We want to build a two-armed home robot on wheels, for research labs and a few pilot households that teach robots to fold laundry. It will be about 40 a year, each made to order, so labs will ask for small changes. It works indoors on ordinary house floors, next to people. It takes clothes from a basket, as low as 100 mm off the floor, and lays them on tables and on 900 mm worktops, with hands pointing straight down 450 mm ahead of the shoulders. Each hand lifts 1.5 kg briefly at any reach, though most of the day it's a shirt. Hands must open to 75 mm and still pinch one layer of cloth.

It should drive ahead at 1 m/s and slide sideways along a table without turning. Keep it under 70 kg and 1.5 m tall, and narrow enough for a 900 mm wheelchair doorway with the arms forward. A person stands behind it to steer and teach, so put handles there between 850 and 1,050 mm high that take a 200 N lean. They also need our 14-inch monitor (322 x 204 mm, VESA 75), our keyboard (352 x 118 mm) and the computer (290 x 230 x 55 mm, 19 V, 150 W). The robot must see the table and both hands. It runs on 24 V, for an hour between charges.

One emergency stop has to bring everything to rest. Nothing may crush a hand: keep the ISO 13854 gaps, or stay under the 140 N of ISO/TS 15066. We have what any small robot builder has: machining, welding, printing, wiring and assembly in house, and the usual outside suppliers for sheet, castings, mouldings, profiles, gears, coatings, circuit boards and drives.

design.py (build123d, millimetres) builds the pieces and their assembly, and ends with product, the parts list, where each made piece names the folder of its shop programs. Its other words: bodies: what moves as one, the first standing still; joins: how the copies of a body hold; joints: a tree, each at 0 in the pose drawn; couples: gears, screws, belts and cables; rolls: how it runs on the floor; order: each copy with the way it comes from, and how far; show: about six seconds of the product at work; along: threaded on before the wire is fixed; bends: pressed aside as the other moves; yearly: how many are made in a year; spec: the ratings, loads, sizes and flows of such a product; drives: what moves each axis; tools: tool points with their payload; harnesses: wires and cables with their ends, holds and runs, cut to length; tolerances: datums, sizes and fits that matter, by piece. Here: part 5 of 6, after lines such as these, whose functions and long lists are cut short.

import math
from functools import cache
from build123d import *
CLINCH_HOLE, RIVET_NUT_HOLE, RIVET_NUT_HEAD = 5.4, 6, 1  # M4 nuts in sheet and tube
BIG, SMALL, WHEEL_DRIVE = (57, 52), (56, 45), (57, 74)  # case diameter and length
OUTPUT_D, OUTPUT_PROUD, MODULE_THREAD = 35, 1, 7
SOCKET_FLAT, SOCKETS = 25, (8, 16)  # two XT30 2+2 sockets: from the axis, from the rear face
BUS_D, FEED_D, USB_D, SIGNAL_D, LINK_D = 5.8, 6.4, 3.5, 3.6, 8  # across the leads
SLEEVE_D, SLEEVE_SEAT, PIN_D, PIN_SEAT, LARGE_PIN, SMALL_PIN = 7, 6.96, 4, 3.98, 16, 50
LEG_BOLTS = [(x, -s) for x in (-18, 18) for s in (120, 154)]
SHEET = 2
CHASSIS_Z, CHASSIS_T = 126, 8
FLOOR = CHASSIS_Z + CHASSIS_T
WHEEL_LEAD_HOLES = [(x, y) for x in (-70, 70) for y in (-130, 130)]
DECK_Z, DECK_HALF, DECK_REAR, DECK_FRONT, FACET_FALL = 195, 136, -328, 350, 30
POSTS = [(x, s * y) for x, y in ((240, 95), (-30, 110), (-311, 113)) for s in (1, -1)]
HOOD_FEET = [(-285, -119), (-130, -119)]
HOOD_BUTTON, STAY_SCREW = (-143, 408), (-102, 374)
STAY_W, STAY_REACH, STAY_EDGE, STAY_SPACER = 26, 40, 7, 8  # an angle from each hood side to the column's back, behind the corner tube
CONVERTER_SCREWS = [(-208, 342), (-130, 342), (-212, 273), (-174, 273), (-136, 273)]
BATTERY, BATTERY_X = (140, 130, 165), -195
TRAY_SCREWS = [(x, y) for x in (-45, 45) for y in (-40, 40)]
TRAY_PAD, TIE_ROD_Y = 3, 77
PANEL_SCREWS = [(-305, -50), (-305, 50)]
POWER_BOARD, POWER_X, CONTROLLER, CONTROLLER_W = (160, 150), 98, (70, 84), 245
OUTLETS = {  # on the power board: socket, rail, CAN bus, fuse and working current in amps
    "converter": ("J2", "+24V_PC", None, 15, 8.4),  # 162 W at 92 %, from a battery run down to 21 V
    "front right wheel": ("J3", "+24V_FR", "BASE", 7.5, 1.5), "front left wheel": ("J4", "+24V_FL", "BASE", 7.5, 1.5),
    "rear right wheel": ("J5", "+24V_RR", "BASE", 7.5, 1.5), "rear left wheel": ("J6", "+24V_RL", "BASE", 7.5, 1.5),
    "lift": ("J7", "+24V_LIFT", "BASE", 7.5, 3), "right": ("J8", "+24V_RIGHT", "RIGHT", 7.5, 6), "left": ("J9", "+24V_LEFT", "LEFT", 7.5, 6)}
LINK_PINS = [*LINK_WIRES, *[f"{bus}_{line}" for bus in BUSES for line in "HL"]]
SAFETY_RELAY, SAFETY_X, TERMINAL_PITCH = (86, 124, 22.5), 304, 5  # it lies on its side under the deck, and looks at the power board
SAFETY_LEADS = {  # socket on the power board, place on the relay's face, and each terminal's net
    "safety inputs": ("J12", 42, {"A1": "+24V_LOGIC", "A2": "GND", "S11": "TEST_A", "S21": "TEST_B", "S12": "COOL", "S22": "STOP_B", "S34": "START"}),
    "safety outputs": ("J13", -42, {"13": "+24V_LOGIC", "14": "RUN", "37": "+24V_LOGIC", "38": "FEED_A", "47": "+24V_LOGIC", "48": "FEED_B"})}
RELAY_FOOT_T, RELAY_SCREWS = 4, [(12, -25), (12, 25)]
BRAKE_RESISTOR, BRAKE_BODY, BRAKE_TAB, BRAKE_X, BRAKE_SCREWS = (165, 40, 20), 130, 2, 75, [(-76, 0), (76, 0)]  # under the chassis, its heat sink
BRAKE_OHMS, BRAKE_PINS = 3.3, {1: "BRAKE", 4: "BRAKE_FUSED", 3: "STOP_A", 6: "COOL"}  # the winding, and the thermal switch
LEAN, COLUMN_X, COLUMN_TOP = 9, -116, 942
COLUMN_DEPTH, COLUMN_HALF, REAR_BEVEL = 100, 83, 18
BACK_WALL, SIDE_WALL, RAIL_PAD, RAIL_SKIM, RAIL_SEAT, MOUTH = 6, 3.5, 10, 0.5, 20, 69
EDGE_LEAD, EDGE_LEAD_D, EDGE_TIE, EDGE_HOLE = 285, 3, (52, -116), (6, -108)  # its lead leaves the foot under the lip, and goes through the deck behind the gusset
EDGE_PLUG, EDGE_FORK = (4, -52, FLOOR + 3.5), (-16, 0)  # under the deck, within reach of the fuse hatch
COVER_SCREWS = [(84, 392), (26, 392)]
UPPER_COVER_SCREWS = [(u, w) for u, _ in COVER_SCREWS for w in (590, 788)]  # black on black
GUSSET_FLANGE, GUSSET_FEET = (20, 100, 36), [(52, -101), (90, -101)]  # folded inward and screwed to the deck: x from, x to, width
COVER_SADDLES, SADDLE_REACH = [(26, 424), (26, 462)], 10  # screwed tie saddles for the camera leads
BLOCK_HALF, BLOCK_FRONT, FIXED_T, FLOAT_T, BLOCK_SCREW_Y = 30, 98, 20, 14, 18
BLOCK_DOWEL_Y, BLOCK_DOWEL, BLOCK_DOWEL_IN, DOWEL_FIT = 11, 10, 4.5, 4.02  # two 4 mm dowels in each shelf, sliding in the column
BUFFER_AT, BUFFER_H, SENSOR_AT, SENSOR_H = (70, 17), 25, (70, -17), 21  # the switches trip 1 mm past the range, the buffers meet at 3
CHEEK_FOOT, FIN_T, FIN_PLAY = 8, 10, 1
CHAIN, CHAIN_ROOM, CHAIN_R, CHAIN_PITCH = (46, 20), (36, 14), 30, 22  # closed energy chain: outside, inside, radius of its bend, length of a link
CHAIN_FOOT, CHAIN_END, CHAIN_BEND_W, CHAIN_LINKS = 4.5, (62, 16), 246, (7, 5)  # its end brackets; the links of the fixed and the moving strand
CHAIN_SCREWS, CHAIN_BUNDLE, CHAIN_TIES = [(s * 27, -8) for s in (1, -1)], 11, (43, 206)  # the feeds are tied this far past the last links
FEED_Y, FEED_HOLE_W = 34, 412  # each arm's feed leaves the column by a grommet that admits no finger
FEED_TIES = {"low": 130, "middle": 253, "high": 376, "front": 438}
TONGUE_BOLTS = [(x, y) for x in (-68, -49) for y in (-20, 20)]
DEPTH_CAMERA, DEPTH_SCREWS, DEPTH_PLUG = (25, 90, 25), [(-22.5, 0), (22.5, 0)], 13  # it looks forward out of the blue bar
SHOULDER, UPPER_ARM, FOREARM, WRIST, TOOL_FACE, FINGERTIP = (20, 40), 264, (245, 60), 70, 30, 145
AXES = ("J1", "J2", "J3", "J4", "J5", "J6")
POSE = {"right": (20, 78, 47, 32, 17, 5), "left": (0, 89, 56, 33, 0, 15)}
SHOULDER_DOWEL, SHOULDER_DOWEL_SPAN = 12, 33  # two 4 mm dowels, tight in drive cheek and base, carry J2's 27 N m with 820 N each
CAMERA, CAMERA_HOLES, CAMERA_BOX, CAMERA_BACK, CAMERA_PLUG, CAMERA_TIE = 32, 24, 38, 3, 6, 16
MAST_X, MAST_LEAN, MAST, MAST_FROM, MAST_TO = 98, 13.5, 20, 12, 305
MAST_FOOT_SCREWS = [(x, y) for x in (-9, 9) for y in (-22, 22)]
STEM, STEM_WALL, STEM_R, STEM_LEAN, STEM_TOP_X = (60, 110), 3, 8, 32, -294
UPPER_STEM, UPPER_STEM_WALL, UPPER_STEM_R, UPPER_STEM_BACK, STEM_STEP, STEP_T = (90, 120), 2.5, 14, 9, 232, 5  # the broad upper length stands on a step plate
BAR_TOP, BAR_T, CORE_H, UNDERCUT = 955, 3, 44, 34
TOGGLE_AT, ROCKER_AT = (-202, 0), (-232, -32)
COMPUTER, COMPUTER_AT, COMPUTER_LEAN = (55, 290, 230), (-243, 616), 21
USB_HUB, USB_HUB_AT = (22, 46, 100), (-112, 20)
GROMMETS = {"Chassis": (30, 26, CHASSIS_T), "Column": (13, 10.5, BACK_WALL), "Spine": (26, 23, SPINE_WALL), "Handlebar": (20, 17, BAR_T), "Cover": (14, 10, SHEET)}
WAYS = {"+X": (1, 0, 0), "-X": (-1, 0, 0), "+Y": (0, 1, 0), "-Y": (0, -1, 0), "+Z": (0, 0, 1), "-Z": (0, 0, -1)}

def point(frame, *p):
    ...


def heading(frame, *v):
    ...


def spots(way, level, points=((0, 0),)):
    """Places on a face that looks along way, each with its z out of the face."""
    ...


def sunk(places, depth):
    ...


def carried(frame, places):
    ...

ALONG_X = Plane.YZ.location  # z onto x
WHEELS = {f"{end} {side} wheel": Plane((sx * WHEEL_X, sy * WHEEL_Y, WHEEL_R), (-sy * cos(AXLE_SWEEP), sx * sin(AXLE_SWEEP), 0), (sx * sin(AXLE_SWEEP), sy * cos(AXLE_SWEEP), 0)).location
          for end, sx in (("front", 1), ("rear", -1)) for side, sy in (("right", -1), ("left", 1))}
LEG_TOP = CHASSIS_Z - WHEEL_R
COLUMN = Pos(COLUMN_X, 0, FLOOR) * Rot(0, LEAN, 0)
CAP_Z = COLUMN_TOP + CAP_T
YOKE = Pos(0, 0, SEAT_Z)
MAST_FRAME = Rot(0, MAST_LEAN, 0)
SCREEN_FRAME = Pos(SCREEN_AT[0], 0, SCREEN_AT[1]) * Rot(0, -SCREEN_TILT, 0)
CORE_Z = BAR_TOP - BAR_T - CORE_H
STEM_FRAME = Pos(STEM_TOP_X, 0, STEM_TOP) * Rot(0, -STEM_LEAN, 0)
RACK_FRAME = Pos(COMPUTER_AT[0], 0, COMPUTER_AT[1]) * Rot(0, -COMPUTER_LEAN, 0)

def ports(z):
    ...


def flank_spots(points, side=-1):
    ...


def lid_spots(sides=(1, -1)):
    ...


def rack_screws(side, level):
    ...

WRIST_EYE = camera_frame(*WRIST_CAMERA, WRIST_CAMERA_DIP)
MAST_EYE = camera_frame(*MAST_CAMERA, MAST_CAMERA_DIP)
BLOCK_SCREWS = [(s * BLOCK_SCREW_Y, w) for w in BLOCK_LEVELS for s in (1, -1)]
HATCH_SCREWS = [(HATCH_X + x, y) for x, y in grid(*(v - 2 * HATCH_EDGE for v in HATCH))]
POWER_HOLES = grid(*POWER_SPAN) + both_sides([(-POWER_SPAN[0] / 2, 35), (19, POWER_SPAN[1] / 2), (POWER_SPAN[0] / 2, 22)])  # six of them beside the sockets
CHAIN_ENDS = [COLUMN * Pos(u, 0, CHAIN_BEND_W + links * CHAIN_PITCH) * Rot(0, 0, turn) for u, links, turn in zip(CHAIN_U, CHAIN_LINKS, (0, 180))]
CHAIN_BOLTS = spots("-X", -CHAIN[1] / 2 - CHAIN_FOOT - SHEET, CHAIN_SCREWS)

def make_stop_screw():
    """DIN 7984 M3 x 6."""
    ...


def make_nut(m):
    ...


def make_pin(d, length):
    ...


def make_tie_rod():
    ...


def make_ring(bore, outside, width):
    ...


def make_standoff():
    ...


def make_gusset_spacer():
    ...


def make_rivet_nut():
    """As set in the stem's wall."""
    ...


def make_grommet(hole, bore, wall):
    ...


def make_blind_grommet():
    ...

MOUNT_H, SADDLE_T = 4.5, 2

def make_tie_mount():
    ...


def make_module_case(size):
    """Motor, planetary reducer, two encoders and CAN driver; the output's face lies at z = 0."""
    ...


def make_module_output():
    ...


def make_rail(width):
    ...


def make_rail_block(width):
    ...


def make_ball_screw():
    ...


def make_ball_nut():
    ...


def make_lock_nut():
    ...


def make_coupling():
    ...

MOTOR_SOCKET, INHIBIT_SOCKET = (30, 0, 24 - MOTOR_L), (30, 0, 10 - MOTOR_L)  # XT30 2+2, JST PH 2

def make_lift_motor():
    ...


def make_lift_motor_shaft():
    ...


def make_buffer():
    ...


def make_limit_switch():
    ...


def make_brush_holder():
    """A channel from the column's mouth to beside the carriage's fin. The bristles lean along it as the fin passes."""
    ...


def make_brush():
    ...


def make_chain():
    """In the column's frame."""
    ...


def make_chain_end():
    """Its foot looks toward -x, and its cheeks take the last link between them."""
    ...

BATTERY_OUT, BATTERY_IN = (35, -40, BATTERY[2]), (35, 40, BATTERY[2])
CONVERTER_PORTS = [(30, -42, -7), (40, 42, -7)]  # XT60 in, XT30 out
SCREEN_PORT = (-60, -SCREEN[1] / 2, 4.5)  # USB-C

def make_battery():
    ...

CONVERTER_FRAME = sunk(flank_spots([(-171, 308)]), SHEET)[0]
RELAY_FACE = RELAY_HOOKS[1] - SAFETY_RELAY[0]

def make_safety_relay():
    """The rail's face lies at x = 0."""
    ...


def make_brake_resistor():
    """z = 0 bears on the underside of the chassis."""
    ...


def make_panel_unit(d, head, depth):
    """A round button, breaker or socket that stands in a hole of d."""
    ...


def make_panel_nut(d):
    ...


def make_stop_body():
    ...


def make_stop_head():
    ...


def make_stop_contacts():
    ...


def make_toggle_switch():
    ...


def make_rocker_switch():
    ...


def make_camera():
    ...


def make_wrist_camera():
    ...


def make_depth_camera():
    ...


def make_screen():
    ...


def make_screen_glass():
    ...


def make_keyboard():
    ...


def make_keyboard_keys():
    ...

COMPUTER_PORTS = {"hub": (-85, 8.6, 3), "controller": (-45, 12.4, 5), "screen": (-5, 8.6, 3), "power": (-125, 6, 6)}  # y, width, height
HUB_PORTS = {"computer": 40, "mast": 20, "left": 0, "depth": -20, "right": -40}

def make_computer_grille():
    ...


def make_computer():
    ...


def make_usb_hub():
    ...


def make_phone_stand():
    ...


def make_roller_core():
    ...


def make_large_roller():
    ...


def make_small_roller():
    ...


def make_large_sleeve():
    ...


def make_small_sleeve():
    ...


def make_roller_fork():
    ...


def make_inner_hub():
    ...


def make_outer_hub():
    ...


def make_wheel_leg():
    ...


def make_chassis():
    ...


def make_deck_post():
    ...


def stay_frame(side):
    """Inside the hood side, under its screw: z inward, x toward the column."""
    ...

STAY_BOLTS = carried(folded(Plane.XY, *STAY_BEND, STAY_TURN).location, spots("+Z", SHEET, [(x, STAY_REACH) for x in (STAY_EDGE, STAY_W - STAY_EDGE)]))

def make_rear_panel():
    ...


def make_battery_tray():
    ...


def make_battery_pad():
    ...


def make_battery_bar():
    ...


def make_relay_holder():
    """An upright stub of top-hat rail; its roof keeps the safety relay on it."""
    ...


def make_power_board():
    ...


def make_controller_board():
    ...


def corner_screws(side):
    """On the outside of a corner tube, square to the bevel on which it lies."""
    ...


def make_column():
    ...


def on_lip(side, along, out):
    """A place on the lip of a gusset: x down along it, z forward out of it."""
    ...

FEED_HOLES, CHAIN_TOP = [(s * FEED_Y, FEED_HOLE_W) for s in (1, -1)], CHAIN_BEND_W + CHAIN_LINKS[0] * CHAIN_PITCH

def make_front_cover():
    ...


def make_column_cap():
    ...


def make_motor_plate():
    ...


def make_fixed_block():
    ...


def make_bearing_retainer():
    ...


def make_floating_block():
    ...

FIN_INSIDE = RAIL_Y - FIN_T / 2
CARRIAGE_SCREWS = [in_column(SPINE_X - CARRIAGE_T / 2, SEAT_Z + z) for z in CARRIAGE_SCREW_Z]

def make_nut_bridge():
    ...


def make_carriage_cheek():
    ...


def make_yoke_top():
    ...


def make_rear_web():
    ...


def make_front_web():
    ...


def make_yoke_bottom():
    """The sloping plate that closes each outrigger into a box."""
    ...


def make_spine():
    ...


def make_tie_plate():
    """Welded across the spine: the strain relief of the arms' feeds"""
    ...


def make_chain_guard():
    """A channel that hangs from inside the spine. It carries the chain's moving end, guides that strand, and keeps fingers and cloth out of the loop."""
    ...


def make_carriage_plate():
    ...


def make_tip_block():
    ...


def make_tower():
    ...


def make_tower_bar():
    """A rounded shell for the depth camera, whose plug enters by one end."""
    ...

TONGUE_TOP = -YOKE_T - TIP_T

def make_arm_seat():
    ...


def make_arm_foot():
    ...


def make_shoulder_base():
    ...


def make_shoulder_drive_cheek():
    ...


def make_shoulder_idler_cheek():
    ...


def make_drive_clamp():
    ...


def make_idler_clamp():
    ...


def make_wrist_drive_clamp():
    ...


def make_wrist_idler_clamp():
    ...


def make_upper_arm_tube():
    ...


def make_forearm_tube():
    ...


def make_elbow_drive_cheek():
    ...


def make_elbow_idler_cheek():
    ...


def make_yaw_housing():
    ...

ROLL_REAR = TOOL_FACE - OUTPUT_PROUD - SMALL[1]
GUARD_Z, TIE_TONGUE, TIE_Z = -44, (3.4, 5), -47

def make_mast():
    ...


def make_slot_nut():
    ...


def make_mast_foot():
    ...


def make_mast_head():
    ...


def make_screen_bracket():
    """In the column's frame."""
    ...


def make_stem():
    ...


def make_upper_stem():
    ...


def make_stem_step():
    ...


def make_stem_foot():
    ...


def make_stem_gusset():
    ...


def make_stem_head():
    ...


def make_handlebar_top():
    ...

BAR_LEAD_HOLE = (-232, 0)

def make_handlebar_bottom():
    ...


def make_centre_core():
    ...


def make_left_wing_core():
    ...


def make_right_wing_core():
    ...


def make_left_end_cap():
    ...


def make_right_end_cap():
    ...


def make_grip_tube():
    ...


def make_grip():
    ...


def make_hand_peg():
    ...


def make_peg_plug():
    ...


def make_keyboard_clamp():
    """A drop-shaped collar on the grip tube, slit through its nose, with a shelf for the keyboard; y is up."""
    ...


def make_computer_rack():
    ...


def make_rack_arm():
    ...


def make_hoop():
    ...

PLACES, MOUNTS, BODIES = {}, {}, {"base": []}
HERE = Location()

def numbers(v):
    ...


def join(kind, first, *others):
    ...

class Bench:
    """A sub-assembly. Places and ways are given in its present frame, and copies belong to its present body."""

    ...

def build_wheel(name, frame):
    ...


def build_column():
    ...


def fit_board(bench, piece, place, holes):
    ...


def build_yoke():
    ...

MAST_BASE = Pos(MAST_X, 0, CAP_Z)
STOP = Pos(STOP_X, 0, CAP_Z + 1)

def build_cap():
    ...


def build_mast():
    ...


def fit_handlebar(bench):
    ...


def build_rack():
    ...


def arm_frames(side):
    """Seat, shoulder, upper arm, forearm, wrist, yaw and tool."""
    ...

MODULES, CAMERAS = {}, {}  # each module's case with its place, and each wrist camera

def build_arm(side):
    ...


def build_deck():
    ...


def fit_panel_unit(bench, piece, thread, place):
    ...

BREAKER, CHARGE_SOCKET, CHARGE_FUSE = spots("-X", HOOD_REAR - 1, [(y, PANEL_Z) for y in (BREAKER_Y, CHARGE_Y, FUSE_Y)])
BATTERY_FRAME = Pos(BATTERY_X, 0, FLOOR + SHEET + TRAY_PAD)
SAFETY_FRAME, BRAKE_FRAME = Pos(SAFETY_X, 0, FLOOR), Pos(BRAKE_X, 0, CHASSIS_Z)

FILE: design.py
def build_robot():
    bench = Bench("robot")
    chassis = bench.put("Chassis", Pos(0, 0, CHASSIS_Z))
    for name, s in (("link", 1), ("main", -1)):
        bench.mount(name, chassis, Pos(-55, s * 96, FLOOR), "+X")
    bench.mount("edge loop", chassis, Pos(*EDGE_FORK, FLOOR), "+X")
    bench.many("Chassis grommet", spots("+Z", FLOOR, WHEEL_LEAD_HOLES), travel=20)
    bench.many("Deck post", spots("+Z", FLOOR, POSTS))
    bench.screw("Cap M4x16", spots("-Z", CHASSIS_Z, POSTS))
    bench.take(build_column(), "+Z", 80)
    bench.screw("Cap M6x20", spots("-Z", CHASSIS_Z, ports(FLOOR)))
    for name, frame in WHEELS.items():
        bench.take(build_wheel(name, frame), "-Z", 60)
        bench.screw("Cap M5x14", carried(frame, spots("+Y", LEG_TOP + CHASSIS_T, LEG_BOLTS)))
        sx, sy = (math.copysign(1, v) for v in tuple(frame.position)[:2])
        bench.mount(name, chassis, spots("-Z", CHASSIS_Z, [(sx * 135, sy * 68)])[0], "+X")
    bench.put("Brake resistor", BRAKE_FRAME, "-Z", 30)
    bench.screw("Button M4x10", carried(BRAKE_FRAME, spots("-Z", -BRAKE_TAB, BRAKE_SCREWS)))
    bench.mount("brake resistor", chassis, spots("-Z", CHASSIS_Z, [(184, 0)])[0], "+X")
    relay = Bench("safety relay", SAFETY_FRAME)
    relay.put("Safety relay")
    relay.put("Relay holder", travel=30)
    bench.take(relay, "+Z", 30)
    bench.screw("Button M4x12", carried(SAFETY_FRAME, spots("+Z", RELAY_FOOT_T, RELAY_SCREWS)))
    fit_board(bench, "Power board", Pos(POWER_X, 0, FLOOR), POWER_HOLES)
    bench.by_way_of((0, 0, 70), (300, 0, 0))

    panel = Bench("rear panel")
    panel.put("Rear panel")
    fit_panel_unit(panel, "Breaker", 22, BREAKER)
    fit_panel_unit(panel, "Charge socket", 16, CHARGE_SOCKET)
    fit_panel_unit(panel, "Charge fuse", 12, CHARGE_FUSE)
    bench.take(panel, "-X", 70)
    bench.screw("Button M4x10", spots("+Z", FLOOR + SHEET, PANEL_SCREWS), reach=80)
    bench.frame = Pos(BATTERY_X, 0, FLOOR)
    rods, top = [(0, s * TIE_ROD_Y) for s in (1, -1)], SHEET + TRAY_PAD + BATTERY[2]
    tray = bench.put("Battery tray")
    bench.screw("Button M4x10", spots("+Z", SHEET, TRAY_SCREWS), reach=80)
    join("glue", tray, bench.put("Battery pad", Pos(0, 0, SHEET)))
    bench.put("Battery", Pos(0, 0, SHEET + TRAY_PAD))
    bench.by_way_of((0, 0, 65), (-300, 0, 0))
    bench.many("Tie rod", spots("+Z", 190 - CHASSIS_T, rods), travel=20)
    bench.put("Battery bar", Pos(0, 0, top), travel=20)
    bench.many("Lock nut M5", spots("+Z", top + 4, rods), travel=20)

    bench.frame = COLUMN
    front = Bench("front cover", COLUMN)
    cover = front.put("Front cover", Pos(BLOCK_FRONT, 0, 0) * ALONG_X)
    for side, s in (("right", -1), ("left", 1)):
        for name, w in FEED_TIES.items():
            face = ("+X", COLUMN_DEPTH) if w > FEED_HOLE_W else ("-X", BLOCK_FRONT)
            front.mount(f"{side} feed {name}", cover, spots(*face, [(s * FEED_Y, w)])[0], "+Z")
    front.mount("chain", cover, spots("+X", COLUMN_DEPTH, [(0, CHAIN_TOP + CHAIN_TIES[0])])[0], "-Z")
    front.many("Cover grommet", spots("+X", COLUMN_DEPTH, FEED_HOLES), "+X", 20)
    front.unit([("Chain end", "base", CHAIN_ENDS[0]), ("Chain", "base", COLUMN), ("Chain end", "carriage", CHAIN_ENDS[1])], "+X", 30)
    front.screw("Button M4x8", carried(COLUMN.inverse() * CHAIN_ENDS[0], CHAIN_BOLTS))
    bench.take(front, "+X", 80)
    bench.screw("Button M4x8", spots("+X", COLUMN_DEPTH, BLOCK_SCREWS[2:]), aside={"Chain-1": numbers(heading(COLUMN, 0, 0, 30))})  # the loop is rolled up a little
    bench.take(build_yoke(), "+X", 60)
    for s, way in ((1, "+Y"), (-1, "-Y")):
        bench.screw("Cap M5x20", spots(way, s * (FIN_INSIDE + FIN_T), CARRIAGE_SCREWS), body="carriage")
    bench.frame = HERE
    bench.screw("Black M4x8", carried(CHAIN_ENDS[1], CHAIN_BOLTS), body="carriage")
    bench.take(build_cap(), "+Z", 60)
    bench.screw("Countersunk M5x16", spots("+Z", CAP_Z, ports(COLUMN_TOP)))
    bench.take(build_mast(), "+Z", 50)
    bench.screw("Cap M4x16", carried(MAST_BASE, spots("+Z", 10, MAST_FOOT_SCREWS)))
    join("glue", "Column cap-1", bench.put("Phone stand", Pos(86, 52, CAP_Z)))
    fit_handlebar(bench)
    bench.take(build_rack(), heading(RACK_FRAME, -1, 0, 0), 90)
    for s in (1, -1):
        bench.screw("Button M4x12", rack_screws(s, STEM[1] / 2 + RIVET_NUT_HEAD + SHEET))
    for side in POSE:
        bench.take(build_arm(side), "+X", 150)
        bench.screw("Cap M6x25", carried(arm_frames(side)[0], spots("-Z", TONGUE_TOP - 13, TONGUE_BOLTS)), body="carriage")

    bench.take(build_deck(), "+Z", 70)
    bench.by_way_of(heading(COLUMN, 0, 0, 72), (600, 0, 0))
    bench.screw("Button M4x10", spots("+Z", DECK_Z, POSTS))
    for s, side, way in ((1, "Left", "+Y"), (-1, "Right", "-Y")):
        flank = Bench(f"{side.lower()} side cover")
        cover = flank.put(f"{side} side cover")
        join("glue", cover, flank.along("Safety edge", on_lip(s, 0, SHEET), 20))  # by its acrylic foam tape, on the degreased lip
        flank.mount(f"{side.lower()} edge", cover, Pos(EDGE_TIE[0], -s * EDGE_TIE[1], DECK_Z + SHEET), "-X")
        bench.take(flank, way, 60)
        bench.screw("Button M4x8", carried(COLUMN, spots(way, s * (COLUMN_HALF + SHEET), COVER_SCREWS)))
        bench.screw("Black M4x8", carried(COLUMN, spots(way, s * (COLUMN_HALF + SHEET), UPPER_COVER_SCREWS)))
        bench.screw("Black M4x8", spots("+Z", DECK_Z + SHEET, [(x, -s * y) for x, y in GUSSET_FEET]))
        for name, place in zip(("cover", "cover high"), carried(COLUMN, spots(way, s * (COLUMN_HALF + SHEET), COVER_SADDLES))):
            bench.saddle(f"{side.lower()} {name}", place, heading(COLUMN, 0, 0, s))
        bench.put(f"{side} corner tube", COLUMN, way)
        bench.screw("Button M4x30", carried(COLUMN, corner_screws(s)))
        stay = Bench(f"{side.lower()} hood stay", stay_frame(s))
        join("press", stay.put("Hood stay"), stay.along("Clinch nut", Pos(0, 0, SHEET), 8))
        bench.many("Stay spacer", carried(stay.frame, sunk(STAY_BOLTS, SHEET + STAY_SPACER)), heading(COLUMN, -1, 0, 0), 20)
        bench.take(stay, heading(COLUMN, -1, 0, 0), 20)
        bench.screw("Black M4x16", carried(stay.frame, STAY_BOLTS))
        hood = Bench(f"{side.lower()} hood side")
        sheet, feet = hood.put(f"{side} hood side"), [(x, -s * y) for x, y in HOOD_FEET]
        nuts = spots("+Z", DECK_Z + SHEET, feet) + [p * Rot(180, 0, 0) for p in sunk(lid_spots([-s]), 2 * SHEET)]
        join("press", sheet, *[hood.along("Clinch nut", p, 8) for p in nuts])
        fit_panel_unit(hood, "Push button", 19, flank_spots([HOOD_BUTTON], s)[0])
        if s < 0:
            hood.along("Converter", CONVERTER_FRAME, -40)
            hood.screw("Button M4x8", flank_spots(CONVERTER_SCREWS))
        bench.take(hood, way, 80)
        bench.screw("Button M4x8", spots("-Z", DECK_Z - SHEET, feet), reach=100)
        bench.screw("Button M4x8", flank_spots([STAY_SCREW], s))
    bench.put("Hood lid", way="-X", travel=140)
    bench.screw("Button M4x8", lid_spots())
    bench.put("Fuse hatch", Pos(0, 0, DECK_Z))
    bench.by_way_of((0, 0, 10), (300, 0, 0))
    bench.screw("Button M4x8", spots("+Z", DECK_Z + SHEET, HATCH_SCREWS))
    return bench.steps


ORDER = build_robot()


# ================================================================ wiring
TAPES = (790, 680, 575, 340)  # on the switch leads in the column
TAPE_GAPS = [a - b for a, b in zip(TAPES, TAPES[1:])]
FREE_LENGTHS = {  # of each harness, from plug or hold to the next
    "front wheel": (215, 230), "rear wheel": (215, 320), "lift motor": (80,), "link": (290, 135),
    "battery": (330,), "main": (235, 140), "charge": (62, 52, 232), "converter": (315,),
    "safety inputs": (85,), "safety outputs": (85,), "brake resistor": (45, 142),
    "stop A": (80, *TAPE_GAPS, 105), "stop B": (80, *TAPE_GAPS, 110), "lower limit": (155,), "upper limit": (130, *TAPE_GAPS, 105),
    "edge loop": (32, 62, 62), "safety edge": (60, 144),
    "start button": (80,), "wake button": (80,), "handlebar": (65, 70, 142, 268, 235),
    "arm feeds": (round(sum(CHAIN_LINKS) * CHAIN_PITCH + math.pi * CHAIN_R + sum(CHAIN_TIES)), 120, 123, 123, 68, 90, 150, 292, 71, 120, 123, 123, 68, 90, 150, 235, 71),
    "J1 to J2": (185, 130, 140), "J2 to J3": (205,), "J3 to J4": (145, 395), "J4 to J5": (144, 224), "J5 to J6": (100, 145, 12), "J6 to grip": (12, 205, 23),
    "right camera": (12.5, 370, 42, 338, 485, 650, 250), "left camera": (12.5, 370, 72, 390, 470, 650, 435), "depth camera": (185, 560, 255),
    "computer supply": (220, 410), "controller USB": (295, 415), "hub USB": (280,), "screen": (415,), "mast camera": (102, 204, 280, 315),
}
MODULE_LEAD = "black XT30 2+2 robot cable: minus, plus, and a twisted pair for CAN"
LINK_LEAD = f"{len(LINK_PINS)}x0.14 twisted pair control cable"
HARNESSES = []


def via(frame, *points):
    return [numbers(point(frame, *p)) for p in points]


def end(copy, kind, frame, at, out, row, **more):
    return {"on": copy, "by": kind, "at": numbers(point(frame, *at)), "out": numbers(heading(frame, *WAYS[out])), "row": numbers(heading(frame, *WAYS[row])), **more}


def header(board, ref, **more):
    return {"board": f"{board} board-1", "ref": ref, "keyed": "marker sleeve and length", **more}


def tied(name, d):
    copy, place = MOUNTS[name]
    return {"tie": copy, "at": numbers(point(place, 0, 0, MOUNT_H + d / 2)), "along": numbers(heading(place, 1, 0, 0))}


def held(how, frame, at, along):
    return {**how, "at": numbers(point(frame, *at)), "along": numbers(heading(frame, *WAYS[along]))}


def harness(name, ends, holds, runs, **more):
    lengths = iter(FREE_LENGTHS.get(name) or FREE_LENGTHS[name.replace("right ", "").replace("left ", "")])
    for run in runs:
        *way, last = run["via"]
        run["via"] = [*[item for stop in way for item in ([stop, next(lengths)] if isinstance(stop, str) else [stop])], last]
    HARNESSES.append({"name": name, "ends": ends, "holds": holds, "runs": runs, **more})


def lead(name, a, way, b, cover=None, **more):
    """A harness without branches: the way lists its holds and points."""
    holds = {f"h{k}": stop for k, stop in enumerate(way) if isinstance(stop, dict)}
    stops = ["a", *[f"h{k}" if isinstance(stop, dict) else stop for k, stop in enumerate(way)], "b"]
    harness(name, {"a": a, "b": b}, holds, [{"via": stops, **({"cover": cover} if cover else {})}], **more)


def supply_wires(rail, size, amps):
    """Pin 1 is minus and pin 2 plus, as on every XT plug."""
    return [["GND", "a.1", "b.1", f"{size} silicone black", amps], [rail, "a.2", "b.2", f"{size} silicone red", amps]]


def can_pair(bus):
    return [[f"{bus}_H", "3", "3", "yellow", 0.05], [f"{bus}_L", "4", "4", "green", 0.05]]


def bus_lead(outlet):
    """Limp supply wires and a twisted pair for CAN, for the tight loops at shoulder and wrist."""
    _, rail, bus, _, amps = OUTLETS[outlet]
    return {"wires": supply_wires(rail, "AWG18", amps), "cables": [{"kind": "2x0.34 twisted pair robot cable", "d": 2.8, "from": "a", "to": "b", "cores": can_pair(bus)}]}


def drive_cable(outlet, a="a", b="b", mm2=0.75, d=BUS_D):
    """The same under one jacket."""
    _, rail, bus, _, amps = OUTLETS[outlet]
    supply = [["GND", "1", "1", f"black {mm2} mm2", amps], [rail, "2", "2", f"red {mm2} mm2", amps]]
    return [{"kind": "4x0.34 twisted pair hybrid robot cable", "d": d, "from": a, "to": b, "cores": supply + can_pair(bus)}]


def control_cable(nets, mm2, d, kind="control cable"):
    """Pin to like pin, with the cores coloured to DIN 47100."""
    colours = ("white", "brown", "green", "yellow")
    cores = [[net, str(k + 1), str(k + 1), colours[k], 0.1] for k, net in enumerate(nets)]
    return [{"kind": f"{len(cores)}x{mm2} {kind}", "d": d, "from": "a", "to": "b", "cores": cores}]


def signal_wires(nets, gauge):
    colours = ("red", "black", "orange", "brown", "yellow", "green", "white")
    return [[net, f"a.{k + 1}", f"b.{k + 1}", f"AWG{gauge} {colours[k]}", 0.1] for k, net in enumerate(nets)]


def ready_made(kind, d, amps):
    """Bought with both plugs on, and wired pin to like pin."""
    return [{"kind": kind, "d": d, "from": "a", "to": "b", "amps": amps}]


def usb_cable(amps, flexed=False):
    return ready_made("black USB robot cable" if flexed else "black USB cable", USB_D, amps)


def hub_port(name, kind="USB-A"):
    return end("USB hub-1", kind, RACK_FRAME * Pos(SHEET, *USB_HUB_AT), (USB_HUB[0], 0, HUB_PORTS[name]), "+X", "+Y", keyed="any port that fits serves")


def computer_port(name, kind, **more):
    return end("Computer-1", kind, RACK_FRAME, (-COMPUTER[0] / 2, COMPUTER_PORTS[name][0], COMPUTER[2] / 2), "+Z", "+Y", keyed="any port that fits serves", **more)


def camera_port(copy, eye):
    return end(copy, "JST GH 4", eye, (0, CAMERA_PLUG, 0), "-Z", "+X")


def module_port(copy, case, size, k):
    return end(copy, "XT30 2+2", case, (SOCKET_FLAT, 0, SOCKETS[k] - OUTPUT_PROUD - size[1]), "+X", "+Y", keyed="the two sockets are in parallel")


def joint_port(side, axis, k):
    return module_port(*MODULES[side, axis], BIG if axis in AXES[:3] else SMALL, k)


def wire_arm(side):
    seat, shoulder, upper, fore, wrist, yaw, tool = arm_frames(side)
    tube, s = fore * Pos(0, 0, FOREARM[1]), 1 if side == "left" else -1

    def own(piece):
        return f"{piece}-{list(POSE).index(side) + 1}"

    def on_guard(k):
        return held({"tie": own("Plug guard")}, yaw, (ROLL_REAR + SOCKETS[k], 0, TIE_Z), "-Z")

    def chain(a, i, way, b, k, **more):
        make = {"cables": ready_made(MODULE_LEAD, BUS_D, OUTLETS[side][4])} if a in ("J2", "J3", "J4") else {"cover": "sleeve", **bus_lead(side)}
        lead(f"{side} {a} to {b}", joint_port(side, a, i), way, joint_port(side, b, k), **make, **more)

    chain("J1", 1, [*via(seat, (0, -70, 22), (0, -88, 42), (0, -65, 56)), tied(f"{side} shoulder", BUS_D), *via(shoulder, (6, -56, 58)), tied(f"{side} upper arm", BUS_D),
                    *via(upper, (88, -30, 0), (106, -23, 0), (112, -10, 0), (105, 4, 0), (85, 10, 0))], "J2", 1, after=own("Upper arm tube"))
    chain("J2", 0, via(upper, (90, 16, -9), (132, 12, -13), (175, 16, -11)), "J3", 0, after=own("Upper arm tube"))
    chain("J3", 1, [*via(upper, (190, 8, -1), (162, 6, -3), (147, 0, 10), (158, -5, 25)), tied(f"{side} elbow", BUS_D), *via(upper, (225, -4, 36), (264, -2, 42)),
                    *via(fore, (-25, 0, 45), (8, 0, 58), (100, 12, 64))], "J4", 0, after=own("Upper arm tube"))
    chain("J4", 1, [*via(tube, (178, 5, 1), (136, 3, 3), (121, 0, -10), (132, -3, -25)), tied(f"{side} wrist", BUS_D), *via(tube, (205, 15, -38)),
                    *via(wrist, (-5, 48, -8), (14, 52, 42), (24, 32, 63))], "J5", 1, after=own("Forearm tube"))
    chain("J5", 0, [*via(wrist, (28, 32, 74), (30, 44, 48)), tied(f"{side} wrist cheek", BUS_D), *via(wrist, (36, 44, -45), (54, 20, -74)), on_guard(0)], "J6", 0)
    lead(f"{side} J6 to grip", joint_port(side, "J6", 1), [on_guard(1), *via(yaw, (20, 0, -80), (66, 6, -78)), *via(tool, (56, 0, -56)), tied(f"{side} cup", BUS_D)],
         joint_port(side, "grip", 0) | {"exit": numbers(heading(tool, 1, 0, 0))}, "sleeve", **bus_lead(side))
    if side == "left":  # the camera's lead passes over this elbow, and inside the other
        elbow = [*via(tube, (30, 2, 33)), *via(fore, (-32, 6, 62)), *via(upper, (250, 10, 52), (180, 10, 34))]
    else:
        elbow = [*via(tube, (100, 22, 26), (92, 34, -15), (88, 5, -62)), *via(upper, (160, -32, -35))]
    lead(f"{side} camera", camera_port(CAMERAS[side], tool * WRIST_EYE),
         [held({"tie": own("Camera holder")}, tool * WRIST_EYE, (0, CAMERA_PLUG, -CAMERA_TIE), "-Z"), *via(tool, (2, 0, 100)), *via(wrist, (60, 0, 120)),
          *via(tube, (220, 0, 46)), tied(f"{side} forearm front", USB_D), tied(f"{side} forearm rear", USB_D), *elbow, tied(f"{side} camera lead", USB_D),
          *via(HERE, (235, s * 365, 850), (250, s * 310, 760)), tied(f"{side} outrigger", USB_D), *via(HERE, (160, s * 225, 700), (115, s * 180, 540), (40, s * 135, 450), (-18, s * 102, 490)), tied(f"{side} cover", USB_D),
          *via(HERE, *([(-20, 104, 610), (-62, 70, 650), (-66, 10, 665), (-90, -80, 668)] if s > 0 else [(-30, -108, 605), (-90, -114, 635)]))],
         hub_port(side), cables=usb_cable(0.2, flexed=True))


def wire_carriage():
    """Both arms' feeds: up behind the front cover, through the energy chain, and out along the outriggers."""
    ends, cables = {}, []
    holds = {"fixed": tied("chain", CHAIN_BUNDLE), "moving": held({"tie": "Tie plate-1"}, CHAIN_ENDS[1], (0, 0, CHAIN_TIES[1]), "-Z")}
    runs = [{"via": ["fixed", "moving"], "chain": True}]
    for side, s in (("right", -1), ("left", 1)):
        board, arm, web, seat = (f"{side}_{name}" for name in ("board", "arm", "web", "seat"))
        ties = {f"{side}_{name}": tied(f"{side} feed {name}", FEED_D) for name in FEED_TIES}
        *behind, front = ties
        later = {"after": f"@{side} arm"}
        ends |= {board: header("Power", OUTLETS[side][0], fitted_in_place=True), arm: joint_port(side, "J1", 0) | later}
        holds |= {**ties, web: tied(f"{side} web", FEED_D), seat: tied(f"{side} seat", FEED_D) | later}
        cables += drive_cable(side, board, arm, 1, FEED_D)  # a size up, as both share the chain; of the grade that is made for chain radii of four diameters
        under = [(252, -270, -80), (282, -332, -68)] if s < 0 else [(252, 232, -100), (281, 252, -72)]
        runs += [{"via": way} for way in (
            [board, *via(HERE, (16, s * 26, 183), (-6, s * 33, 180)), *behind,
             *via(COLUMN * Pos(COLUMN_DEPTH - SHEET / 2, s * FEED_Y, FEED_HOLE_W), (-5, 0, -4), (5, 0, 4)), front,
             *via(CHAIN_ENDS[0] * Pos(-4, 0, CHAIN_TIES[0]), (0, s * 34, 15), (0, s * 18, 31), (0, s * 3, 17)), "fixed"],
            ["moving", *via(YOKE, (147, s * 14, -49), (148, s * 40, -40), (149, s * 85, -52)), web,
             *via(YOKE, (190, s * 175, -78), (218, s * 205, -92), *under), seat,
             *via(arm_frames(side)[0], (-17, -52, -8), (-4, -52, 10)), arm])]
    harness("arm feeds", ends, holds, runs, cables=cables, after="@yoke")

def wire_base():
    for k, (name, frame) in enumerate(WHEELS.items()):
        sx, sy = (math.copysign(1, v) for v in tuple(frame.position)[:2])
        over = [(80, 126, 156), (100, 92, 184)] if sx > 0 else [(-50, 132, 154), (10, 128, 170), (62, 92, 184)]
        lead(name, module_port(f"Wheel drive case-{k + 1}", PLACES["Wheel drive case"][k], WHEEL_DRIVE, 0),
             [*via(HERE, (sx * 282, sy * 112, 92), (sx * 250, sy * 74, 102), (sx * 195, sy * 68, 112)), tied(name, BUS_D), *via(HERE, (sx * 95, sy * 80, 110), (sx * 74, sy * 112, 112), (sx * 70, sy * 130, 130), *[(x, sy * y, z) for x, y, z in over])],
             header("Power", OUTLETS[name][0]), cables=drive_cable(name), after="Power board-1")
    lead("lift motor", header("Power", OUTLETS["lift"][0]), via(HERE, (14, 0, 184), (-14, 0, 168)),
         end("Lift motor-1", "XT30 2+2", PLACES["Lift motor"][0], MOTOR_SOCKET, "+X", "+Y"), cables=drive_cable("lift"), after="Power board-1")
    lead("link", header("Controller", "J1"), [*via(HERE, (-122, 32, 340), (-116, 68, 275), (-116, 74, 200), (-95, 94, 152)), tied("link", LINK_D), *via(HERE, (-10, 88, 152), (22, 74, 178))],
         header("Power", "J10"), cables=ready_made(LINK_LEAD, LINK_D, 0.5), after="Power board-1")
    lead("battery", end("Battery-1", "XT90", BATTERY_FRAME, BATTERY_OUT, "+Z", "+X"), via(HERE, (-160, -62, 348), (-165, -92, 315), (-175, -88, 215), (-220, -88, 173)),
         end("Breaker-1", "ferrule", HERE, point(BREAKER, 0, 0, -40) + (0, 0, 5), "+X", "+Y", pitch=8), wires=supply_wires("+24V", "6 mm2", 30), after="Battery bar-1")
    lead("main", end("Breaker-1", "ferrule", HERE, point(BREAKER, 0, 0, -40) - (0, 0, 5), "+X", "+Y", pitch=8), [*via(HERE, (-180, -92, 150)), tied("main", 10), *via(HERE, (-10, -100, 146), (20, -128, 148))],
         header("Power", "J1"), wires=supply_wires("+24V", "6 mm2", 30), after="@rear panel")
    harness("charge",
            {"socket": end("Charge socket-1", "solder", HERE, point(CHARGE_SOCKET, 0, 0, -12), "+X", "+Y", pitch=6),
             "fuse": end("Charge fuse-1", "solder", HERE, point(CHARGE_FUSE, 0, 0, -26), "+X", "+Z", pitch=6),
             "battery": end("Battery-1", "XT30", BATTERY_FRAME, BATTERY_IN, "+Z", "+X", keyed="marker sleeve")},
            {"fork": held({}, HERE, (-272, 80, 205), "+Z")},
            [{"via": ["socket", *via(HERE, (-280, 86, 176)), "fork"]}, {"via": ["fuse", *via(HERE, (-275, 70, 178)), "fork"]},
             {"via": ["fork", *via(HERE, (-225, 88, 290), (-175, 60, 338)), "battery"], "cover": "twisted"}],
            wires=[["CHARGER", "socket.1", "fuse.1", "AWG18 silicone red", 5], ["CHARGE", "fuse.2", "battery.2", "AWG18 silicone red", 5],
                   ["GND", "socket.2", "battery.1", "AWG18 silicone black", 5]], after="Battery bar-1")
    lead("converter", header("Power", "J2"), [*via(HERE, (14, -56, 184), (-10, -92, 176), (-95, -94, 170), (-136, -96, 205))],
         end("Converter-1", "XT60", CONVERTER_FRAME, CONVERTER_PORTS[0], "-Y", "+X"), "twisted", wires=supply_wires("+24V_PC", "AWG14", OUTLETS["converter"][4]), after="Battery bar-1")
    for name, (ref, y, terminals) in SAFETY_LEADS.items():
        lead(name, header("Power", ref), via(HERE, (180, y, 172), (198, y, 156)),
             end("Safety relay-1", "ferrule", SAFETY_FRAME, (RELAY_FACE, y, SAFETY_RELAY[2] / 2), "-X", "+Y", pitch=TERMINAL_PITCH),
             wires=signal_wires(terminals.values(), 22), after="Power board-1")
    sizes = [("AWG16 silicone white", 2)] * 2 + [("AWG22 silicone blue", 0.1)] * 2  # 9.6 A for a quarter of a second in each stop
    lead("brake resistor", end("Brake resistor-1", "lead", BRAKE_FRAME, (BRAKE_BODY / 2, 0, -BRAKE_RESISTOR[2] / 2), "+X", "+Y"),
         [tied("brake resistor", FEED_D), *via(HERE, (207, 0, 122), (214, 0, 140), (210, 0, 170), (190, 0, 186))], header("Power", "J11"), "braid",
         wires=[[net, f"a.{k + 1}", f"b.{pin}", *sizes[k]] for k, (pin, net) in enumerate(BRAKE_PINS.items())], after="Power board-1")


def wire_switches():
    def down_the_column(y):
        tapes = [held({"by": "tape", "on": "Column-1"}, COLUMN, (BACK_WALL + SIGNAL_D / 2, y, w), "-Z") for w in TAPES]
        return [*tapes, *via(COLUMN, (4, 0.94 * y, 302), (-28, 0.9 * y, 294))]

    for channel, ref, s in (("A", "J3", 1), ("B", "J9", -1)):  # one down each side of the column
        terminals = end("Stop contacts-1", "ferrule", STOP, (0, s * 19, -39), "+Y" if s > 0 else "-Y", "+X", pitch=10)
        lead(f"stop {channel}", terminals, [*via(COLUMN, (40, s * 42, 804), (26, s * 44, 813), (11, s * 34, 807)), *down_the_column(s * 33.5)], header("Controller", ref),
             cables=control_cable([f"TEST_{channel}", f"STOP_{channel}"], 0.25, SIGNAL_D), after="Controller board-1")
    for k, name, ref, way in ((1, "lower", "J5", via(COLUMN, (58, -22, 188), (3, -24, 184), (-30, -24, 194))),
                              (2, "upper", "J4", [*via(COLUMN, (66, -26, 810), (42, -58, 814), (18, -52, 813), (9, -40, 803)), *down_the_column(-38)])):
        lead(f"{name} limit", end(f"Limit switch-{k}", "lead", PLACES["Limit switch"][k - 1], (0, 0, -SENSOR_H), "-Z", "+X"), way, header("Controller", ref, fitted_in_place=True),
             cables=control_cable(["+24V_LOGIC", "GND", name.upper()], 0.14, 3, "sensor cable"), after="Controller board-1")
    for k, net, common, ref, s in ((1, "START", "+24V_LOGIC", "J7", 1), (2, "WAKE", "GND", "J8", -1)):
        lead(f"{net.lower()} button", end(f"Push button-{k}", "solder", PLACES["Push button"][k - 1], (0, 0, -24), "-Z", "+X", pitch=6), via(HERE, (-138, s * 48, 396)),
             header("Controller", ref), wires=signal_wires([net, common], 24), after="@left hood side" if s > 0 else "@right hood side")
    desk = Pos(0, 0, BAR_TOP)
    cores = control_cable(["GND", "TEACH", "UP", "DOWN"], 0.14, SIGNAL_D)
    harness("handlebar",
            {"toggle": end("Toggle switch-1", "solder", desk, (*TOGGLE_AT, -18), "-Z", "+X", pitch=4.7),
             "rocker": end("Rocker switch-1", "solder", desk, (*ROCKER_AT, -17), "-Z", "+X", pitch=3),
             "a": held({"by": "strip"}, HERE, (*BAR_LEAD_HOLE, CORE_Z - 22), "-Z"), "b": header("Controller", "J6")},
            {"high": tied("stem left high", SIGNAL_D), "low": tied("stem left low", SIGNAL_D)},
            [{"via": ["toggle", *via(HERE, (-222, 4, 918)), "a"]}, {"via": ["rocker", *via(HERE, (-233, -12, 918)), "a"]},
             {"via": ["a", *via(HERE, (-210, 52, 856)), "high", *via(STEM_FRAME, (18, 70, -STEM_STEP), (24, 63, -320)), "low", *via(HERE, (-82, 76, 450), (-112, 45, 420)), "b"]}],
            wires=[["GND", "a.1", "rocker.2", "AWG26 white", 0.01], ["GND", "rocker.2", "toggle.1", "AWG26 white", 0.01], ["TEACH", "a.2", "toggle.2", "AWG26 brown", 0.01],
                   ["UP", "a.3", "rocker.1", "AWG26 green", 0.01], ["DOWN", "a.4", "rocker.3", "AWG26 yellow", 0.01]], cables=cores, after="Centre core-1")


def wire_safety_edges():
    """Both edges lie in series in one closed loop on the lift driver's input. Each parts from it at a plug, and comes off with its side cover."""
    ends = {"motor": end("Lift motor-1", "JST PH 2", PLACES["Lift motor"][0], INHIBIT_SOCKET, "+X", "+Y")}
    runs = [{"via": ["motor", "fork"]}]
    for k, (side, s, nets) in enumerate((("left", 1, ("EDGES_OUT", "EDGES_MID")), ("right", -1, ("EDGES_MID", "EDGES_IN")))):
        pair, hole = (EDGE_PLUG[0], -s * EDGE_PLUG[1], EDGE_PLUG[2]), Pos(EDGE_HOLE[0], -s * EDGE_HOLE[1], DECK_Z)
        ends[side], plug = (end("Chassis-1", "Micro-Fit 2", HERE, pair, out, "+X", keyed="length") for out in ("-Y", "+Y")[::s])
        runs.append({"via": ["fork", *via(HERE, (0, s * 8, 140)), side]})
        lead(f"{side} safety edge", end(f"Safety edge-{k + 1}", "lead", PLACES["Safety edge"][k], (EDGE_LEAD, 0, 0), "-Z", "+Y"),
             [tied(f"{side} edge", EDGE_LEAD_D), *via(hole, (18, s * 2, 13), (3, 0, 8), (0, 0, -6), (-1, -s * 10, -36))], plug | {"mates": f"edge loop.{side}"},
             cables=control_cable(nets, 0.14, EDGE_LEAD_D, "sensor cable"), after=f"@{side} side cover")
    harness("edge loop", ends, {"fork": tied("edge loop", EDGE_LEAD_D)}, runs, after="Power board-1",
            wires=[["EDGES_OUT", "motor.1", "left.1", "AWG24 red", 0.01], ["EDGES_MID", "left.2", "right.1", "AWG24 white", 0.01], ["EDGES_IN", "right.2", "motor.2", "AWG24 blue", 0.01]])


def wire_computer():
    mast = MAST_BASE * MAST_FRAME
    lead("computer supply", end("Converter-1", "XT30", CONVERTER_FRAME, CONVERTER_PORTS[1], "+Y", "+X"),
         [*via(HERE, (-112, -84, 392), (-88, -80, 450)), tied("stem right rear", 5), *via(HERE, (-150, -74, 615)), *via(RACK_FRAME, (50, -95, 150), (5, -120, 178))],
         computer_port("power", "barrel", amps=10), after="@right hood side",
         cables=[{"kind": "2x1 DC cord", "d": 5, "from": "a", "to": "b", "cores": [["+19V", "2", "1", "red", 8.5], ["GND", "1", "2", "black", 8.5]]}])
    lead("controller USB", header("Controller", "J2"),
         [*via(HERE, (-160, -28, 412), (-125, -58, 425), (-80, -70, 452)), tied("stem right front", USB_D), *via(HERE, (-150, -76, 670)), *via(RACK_FRAME, (40, -70, 175), (-10, -56, 180))],
         computer_port("controller", "USB-A"), cables=usb_cable(0.1), after="@right hood side")
    lead("hub USB", hub_port("computer", "USB-C"), via(RACK_FRAME, (80, -112, 90), (60, -104, 170), (0, -90, 192)), computer_port("hub", "USB-C"), cables=usb_cable(1.1))
    lead("screen", end("Screen-1", "USB-C", SCREEN_FRAME, SCREEN_PORT, "-Y", "+X"), via(HERE, (-150, -212, 850), (-215, -165, 795), (-300, -85, 800), (-336, -18, 780)),
         computer_port("screen", "USB-C"), cables=usb_cable(1.4))
    lead("mast camera", camera_port("Camera-1", mast * MAST_EYE),
         [*via(mast, (-32, 0, 352), (-36, 0, 328), (-22, 0, 305)), tied("mast head", USB_D), held({"tie": "Mast-1"}, mast, (-(MAST + USB_D) / 2, 0, 85), "-Z"),
          *via(HERE, (88, -22, 990), (66, -50, 962), (22, -57, 957), (5, -59, 935)), held({"by": "tape", "on": "Column-1"}, COLUMN, (-USB_D / 2, -60, 720), "-Z"), *via(HERE, (-60, -85, 735), (-130, -110, 692))],
         hub_port("mast"), cables=usb_cable(0.2))
    lead("depth camera", end("Depth camera-1", "USB-C", PLACES["Depth camera"][0], (DEPTH_PLUG, -DEPTH_CAMERA[1] / 2, 0), "-Y", "+Z"),
         [*via(YOKE, (200, -105, 100), (214, -135, 40)), tied("depth camera", USB_D), *via(HERE, (112, -140, 700), (88, -130, 600), (45, -118, 490), (-2, -104, 520)), tied("right cover high", USB_D),
          *via(HERE, (-20, -104, 635), (-80, -112, 660))], hub_port("depth"), cables=usb_cable(0.4, flexed=True))


wire_base()
wire_switches()
wire_safety_edges()
wire_carriage()
wire_arm("right")
wire_arm("left")
wire_computer()

if __name__ == "__main__":
    assembly = Compound(children=[
        *[place * make_chassis() for place in PLACES["Chassis"]],  # Chassis
        *[place * make_tie_mount() for place in PLACES["Tie mount"]],  # Tie mount
        *[place * make_grommet(*GROMMETS["Chassis"]) for place in PLACES["Chassis grommet"]],  # Chassis grommet
        *[place * make_deck_post() for place in PLACES["Deck post"]],  # Deck post
        *[place * make_column() for place in PLACES["Column"]],  # Column
        *[place * make_grommet(*GROMMETS["Column"]) for place in PLACES["Column grommet"]],  # Column grommet
        *[place * make_rail(15) for place in PLACES["Lift rail"]],  # Lift rail
        *[place * make_rail_block(15) for place in PLACES["Lift block"]],  # Lift block
        *[place * make_stem() for place in PLACES["Stem"]],  # Stem
        *[place * make_stem_step() for place in PLACES["Stem step"]],  # Stem step
        *[place * make_upper_stem() for place in PLACES["Upper stem"]],  # Upper stem
        *[place * make_stem_head() for place in PLACES["Stem head"]],  # Stem head
        *[place * make_stem_foot() for place in PLACES["Stem foot"]],  # Stem foot
        *[place * make_stem_gusset() for place in PLACES["Stem gusset"]],  # Stem gusset
        *[place * make_gusset_spacer() for place in PLACES["Gusset spacer"]],  # Gusset spacer
        *[place * make_rivet_nut() for place in PLACES["Rivet nut"]],  # Rivet nut
        *[place * make_ball_screw() for place in PLACES["Ball screw"]],  # Ball screw
        *[place * make_ball_nut() for place in PLACES["Ball nut"]],  # Ball nut
        *[place * make_nut_bridge() for place in PLACES["Nut bridge"]],  # Nut bridge
        *[place * make_carriage_cheek() for place in PLACES["Carriage cheek"]],  # Carriage cheek
        *[place * make_bearing_retainer() for place in PLACES["Bearing retainer"]],  # Bearing retainer
        *[place * make_ring(12, 17.1, 8) for place in PLACES["Screw bearing inner"]],  # Screw bearing inner
        *[place * make_ring(17.2, 28, 8) for place in PLACES["Screw bearing outer"]],  # Screw bearing outer
        *[place * make_fixed_block() for place in PLACES["Fixed block"]],  # Fixed block
        *[place * make_lock_nut() for place in PLACES["Lock nut"]],  # Lock nut
        *[place * make_coupling() for place in PLACES["Coupling"]],  # Coupling
        *[place * make_lift_motor() for place in PLACES["Lift motor"]],  # Lift motor
        *[place * make_lift_motor_shaft() for place in PLACES["Lift motor shaft"]],  # Lift motor shaft
        *[place * make_motor_plate() for place in PLACES["Motor plate"]],  # Motor plate
        *[place * make_ring(10, 15.1, 8) for place in PLACES["Floating bearing inner"]],  # Floating bearing inner
        *[place * make_ring(15.2, 26, 8) for place in PLACES["Floating bearing outer"]],  # Floating bearing outer
        *[place * make_floating_block() for place in PLACES["Floating block"]],  # Floating block
        *[place * make_buffer() for place in PLACES["Buffer"]],  # Buffer
        *[place * make_limit_switch() for place in PLACES["Limit switch"]],  # Limit switch
        *[place * make_panel_nut(8) for place in PLACES["Panel nut M8"]],  # Panel nut M8
        *[place * make_pin(4, BLOCK_DOWEL) for place in PLACES["Block dowel"]],  # Block dowel
        *[place * make_brush_holder() for place in PLACES["Brush holder"]],  # Brush holder
        *[place * make_brush() for place in PLACES["Brush"]],  # Brush
        *[place * make_screen() for place in PLACES["Screen"]],  # Screen
        *[place * make_screen_glass() for place in PLACES["Screen glass"]],  # Screen glass
        *[place * make_screen_bracket() for place in PLACES["Screen bracket"]],  # Screen bracket
        *[place * make_standoff() for place in PLACES["Standoff"]],  # Standoff
        *[place * make_controller_board() for place in PLACES["Controller board"]],  # Controller board
        *[place * make_wheel_leg() for place in PLACES["Wheel leg"]],  # Wheel leg
        *[place * make_module_case(WHEEL_DRIVE) for place in PLACES["Wheel drive case"]],  # Wheel drive case
        *[place * make_module_output() for place in PLACES["Wheel drive output"]],  # Wheel drive output
        *[place * make_inner_hub() for place in PLACES["Inner hub"]],  # Inner hub
        *[place * make_roller_fork() for place in PLACES["Roller fork"]],  # Roller fork
        *[place * make_small_sleeve() for place in PLACES["Small sleeve"]],  # Small sleeve
        *[place * make_small_roller() for place in PLACES["Small roller"]],  # Small roller
        *[place * make_pin(PIN_D, SMALL_PIN) for place in PLACES["Small roller pin"]],  # Small roller pin
        *[place * make_large_sleeve() for place in PLACES["Large sleeve"]],  # Large sleeve
        *[place * make_roller_core() for place in PLACES["Roller core"]],  # Roller core
        *[place * make_large_roller() for place in PLACES["Large roller"]],  # Large roller
        *[place * make_pin(PIN_D, LARGE_PIN) for place in PLACES["Large roller pin"]],  # Large roller pin
        *[place * make_outer_hub() for place in PLACES["Outer hub"]],  # Outer hub
        *[place * make_power_board() for place in PLACES["Power board"]],  # Power board
        *[place * make_brake_resistor() for place in PLACES["Brake resistor"]],  # Brake resistor
        *[place * make_safety_relay() for place in PLACES["Safety relay"]],  # Safety relay
        *[place * make_relay_holder() for place in PLACES["Relay holder"]],  # Relay holder
        *[place * make_rear_panel() for place in PLACES["Rear panel"]],  # Rear panel
        *[place * make_panel_unit(22, 10, 40) for place in PLACES["Breaker"]],  # Breaker
        *[place * make_panel_nut(22) for place in PLACES["Panel nut M22"]],  # Panel nut M22
        *[place * make_panel_unit(16, 6, 12) for place in PLACES["Charge socket"]],  # Charge socket
        *[place * make_panel_nut(16) for place in PLACES["Panel nut M16"]],  # Panel nut M16
        *[place * make_panel_unit(12, 6, 26) for place in PLACES["Charge fuse"]],  # Charge fuse
        *[place * make_panel_nut(12) for place in PLACES["Panel nut M12"]],  # Panel nut M12
        *[place * make_battery_tray() for place in PLACES["Battery tray"]],  # Battery tray
        *[place * make_battery_pad() for place in PLACES["Battery pad"]],  # Battery pad
        *[place * make_battery() for place in PLACES["Battery"]],  # Battery
        *[place * make_tie_rod() for place in PLACES["Tie rod"]],  # Tie rod
        *[place * make_battery_bar() for place in PLACES["Battery bar"]],  # Battery bar
        *[place * make_nut(5) for place in PLACES["Lock nut M5"]],  # Lock nut M5
        *[place * make_front_cover() for place in PLACES["Front cover"]],  # Front cover
        *[place * make_grommet(*GROMMETS["Cover"]) for place in PLACES["Cover grommet"]],  # Cover grommet
        *[place * make_chain_guard() for place in PLACES["Chain guard"]],  # Chain guard
        *[place * make_tie_plate() for place in PLACES["Tie plate"]],  # Tie plate
        *[place * make_chain_end() for place in PLACES["Chain end"]],  # Chain end
        *[place * make_chain() for place in PLACES["Chain"]],  # Chain
        *[place * make_spine() for place in PLACES["Spine"]],  # Spine
        *[place * make_carriage_plate() for place in PLACES["Carriage plate"]],  # Carriage plate
        *[place * make_yoke_top() for place in PLACES["Yoke top"]],  # Yoke top
        *[place * make_tip_block() for place in PLACES["Tip block"]],  # Tip block
        *[place * make_rear_web() for place in PLACES["Rear web"]],  # Rear web
        *[place * make_front_web() for place in PLACES["Front web"]],  # Front web
        *[place * make_yoke_bottom() for place in PLACES["Yoke bottom"]],  # Yoke bottom
        *[place * make_grommet(*GROMMETS["Spine"]) for place in PLACES["Spine grommet"]],  # Spine grommet
        *[place * make_tower() for place in PLACES["Tower"]],  # Tower
        *[place * make_tower_bar() for place in PLACES["Tower bar"]],  # Tower bar
        *[place * make_depth_camera() for place in PLACES["Depth camera"]],  # Depth camera
        *[place * make_column_cap() for place in PLACES["Column cap"]],  # Column cap
        *[place * make_ring(22.3, 60, 1) for place in PLACES["Stop legend"]],  # Stop legend
        *[place * make_stop_body() for place in PLACES["Stop body"]],  # Stop body
        *[place * make_stop_head() for place in PLACES["Stop head"]],  # Stop head
        *[place * make_stop_contacts() for place in PLACES["Stop contacts"]],  # Stop contacts
        *[place * make_mast() for place in PLACES["Mast"]],  # Mast
        *[place * make_mast_foot() for place in PLACES["Mast foot"]],  # Mast foot
        *[place * make_slot_nut() for place in PLACES["Slot nut"]],  # Slot nut
        *[place * make_mast_head() for place in PLACES["Mast head"]],  # Mast head
        *[place * make_camera() for place in PLACES["Camera"]],  # Camera
        *[place * make_wrist_camera() for place in PLACES["Wrist camera"]],  # Wrist camera
        *[place * make_phone_stand() for place in PLACES["Phone stand"]],  # Phone stand
        *[place * make_handlebar_bottom() for place in PLACES["Handlebar bottom"]],  # Handlebar bottom
        *[place * make_grommet(*GROMMETS["Handlebar"]) for place in PLACES["Handlebar grommet"]],  # Handlebar grommet
        *[place * make_centre_core() for place in PLACES["Centre core"]],  # Centre core
        *[place * make_grip_tube() for place in PLACES["Grip tube"]],  # Grip tube
        *[place * make_keyboard_clamp() for place in PLACES["Keyboard clamp"]],  # Keyboard clamp
        *[place * make_grip() for place in PLACES["Grip"]],  # Grip
        *[place * make_left_wing_core() for place in PLACES["Left wing core"]],  # Left wing core
        *[place * make_hand_peg() for place in PLACES["Hand peg"]],  # Hand peg
        *[place * make_peg_plug() for place in PLACES["Peg plug"]],  # Peg plug
        *[place * make_left_end_cap() for place in PLACES["Left end cap"]],  # Left end cap
        *[place * make_right_end_cap() for place in PLACES["Right end cap"]],  # Right end cap
        *[place * make_right_wing_core() for place in PLACES["Right wing core"]],  # Right wing core
        *[place * make_handlebar_top() for place in PLACES["Handlebar top"]],  # Handlebar top
        *[place * make_toggle_switch() for place in PLACES["Toggle switch"]],  # Toggle switch
        *[place * make_panel_nut(6) for place in PLACES["Panel nut M6"]],  # Panel nut M6
        *[place * make_rocker_switch() for place in PLACES["Rocker switch"]],  # Rocker switch
        *[place * make_keyboard() for place in PLACES["Keyboard"]],  # Keyboard
        *[place * make_keyboard_keys() for place in PLACES["Keyboard keys"]],  # Keyboard keys
        *[place * make_computer_rack() for place in PLACES["Computer rack"]],  # Computer rack
        *[place * make_rack_arm() for place in PLACES["Rack arm"]],  # Rack arm
        *[place * make_computer() for place in PLACES["Computer"]],  # Computer
        *[place * make_computer_grille() for place in PLACES["Computer grille"]],  # Computer grille
        *[place * make_hoop() for place in PLACES["Hoop"]],  # Hoop
        *[place * make_nut(4) for place in PLACES["Lock nut M4"]],  # Lock nut M4
        *[place * make_usb_hub() for place in PLACES["USB hub"]],  # USB hub
        *[place * make_arm_seat() for place in PLACES["Arm seat"]],  # Arm seat
        *[place * make_pin(4, 12) for place in PLACES["Foot dowel"]],  # Foot dowel
        *[place * make_arm_foot() for place in PLACES["Arm foot"]],  # Arm foot
        *[place * make_module_case(BIG) for place in PLACES["Large module case"]],  # Large module case
        *[place * make_module_output() for place in PLACES["Large module output"]],  # Large module output
        *[place * make_shoulder_base() for place in PLACES["Shoulder base"]],  # Shoulder base
        *[place * make_stop_screw() for place in PLACES["Stop screw"]],  # Stop screw
        *[place * make_pin(4, 8) for place in PLACES["Stop pin"]],  # Stop pin
        *[place * make_shoulder_drive_cheek() for place in PLACES["Shoulder drive cheek"]],  # Shoulder drive cheek
        *[place * make_pin(PIN_D, SHOULDER_DOWEL) for place in PLACES["Shoulder dowel"]],  # Shoulder dowel
        *[place * make_upper_arm_tube() for place in PLACES["Upper arm tube"]],  # Upper arm tube
        *[place * make_blind_grommet() for place in PLACES["Blind grommet"]],  # Blind grommet
        *[place * make_drive_clamp() for place in PLACES["Drive clamp"]],  # Drive clamp
        *[place * make_idler_clamp() for place in PLACES["Idler clamp"]],  # Idler clamp
        *[place * make_ring(15, 17.9, 5) for place in PLACES["Support bearing inner"]],  # Support bearing inner
        *[place * make_ring(18, 24, 5) for place in PLACES["Support bearing outer"]],  # Support bearing outer
        *[place * make_shoulder_idler_cheek() for place in PLACES["Shoulder idler cheek"]],  # Shoulder idler cheek
        *[place * make_forearm_tube() for place in PLACES["Forearm tube"]],  # Forearm tube
        *[place * make_wrist_drive_clamp() for place in PLACES["Wrist drive clamp"]],  # Wrist drive clamp
        *[place * make_module_case(SMALL) for place in PLACES["Small module case"]],  # Small module case
        *[place * make_module_output() for place in PLACES["Small module output"]],  # Small module output
        *[place * make_wrist_idler_clamp() for place in PLACES["Wrist idler clamp"]],  # Wrist idler clamp
        *[place * make_elbow_drive_cheek() for place in PLACES["Elbow drive cheek"]],  # Elbow drive cheek
        *[place * make_elbow_idler_cheek() for place in PLACES["Elbow idler cheek"]],  # Elbow idler cheek
        *[place * make_yaw_housing() for place in PLACES["Yaw housing"]],  # Yaw housing
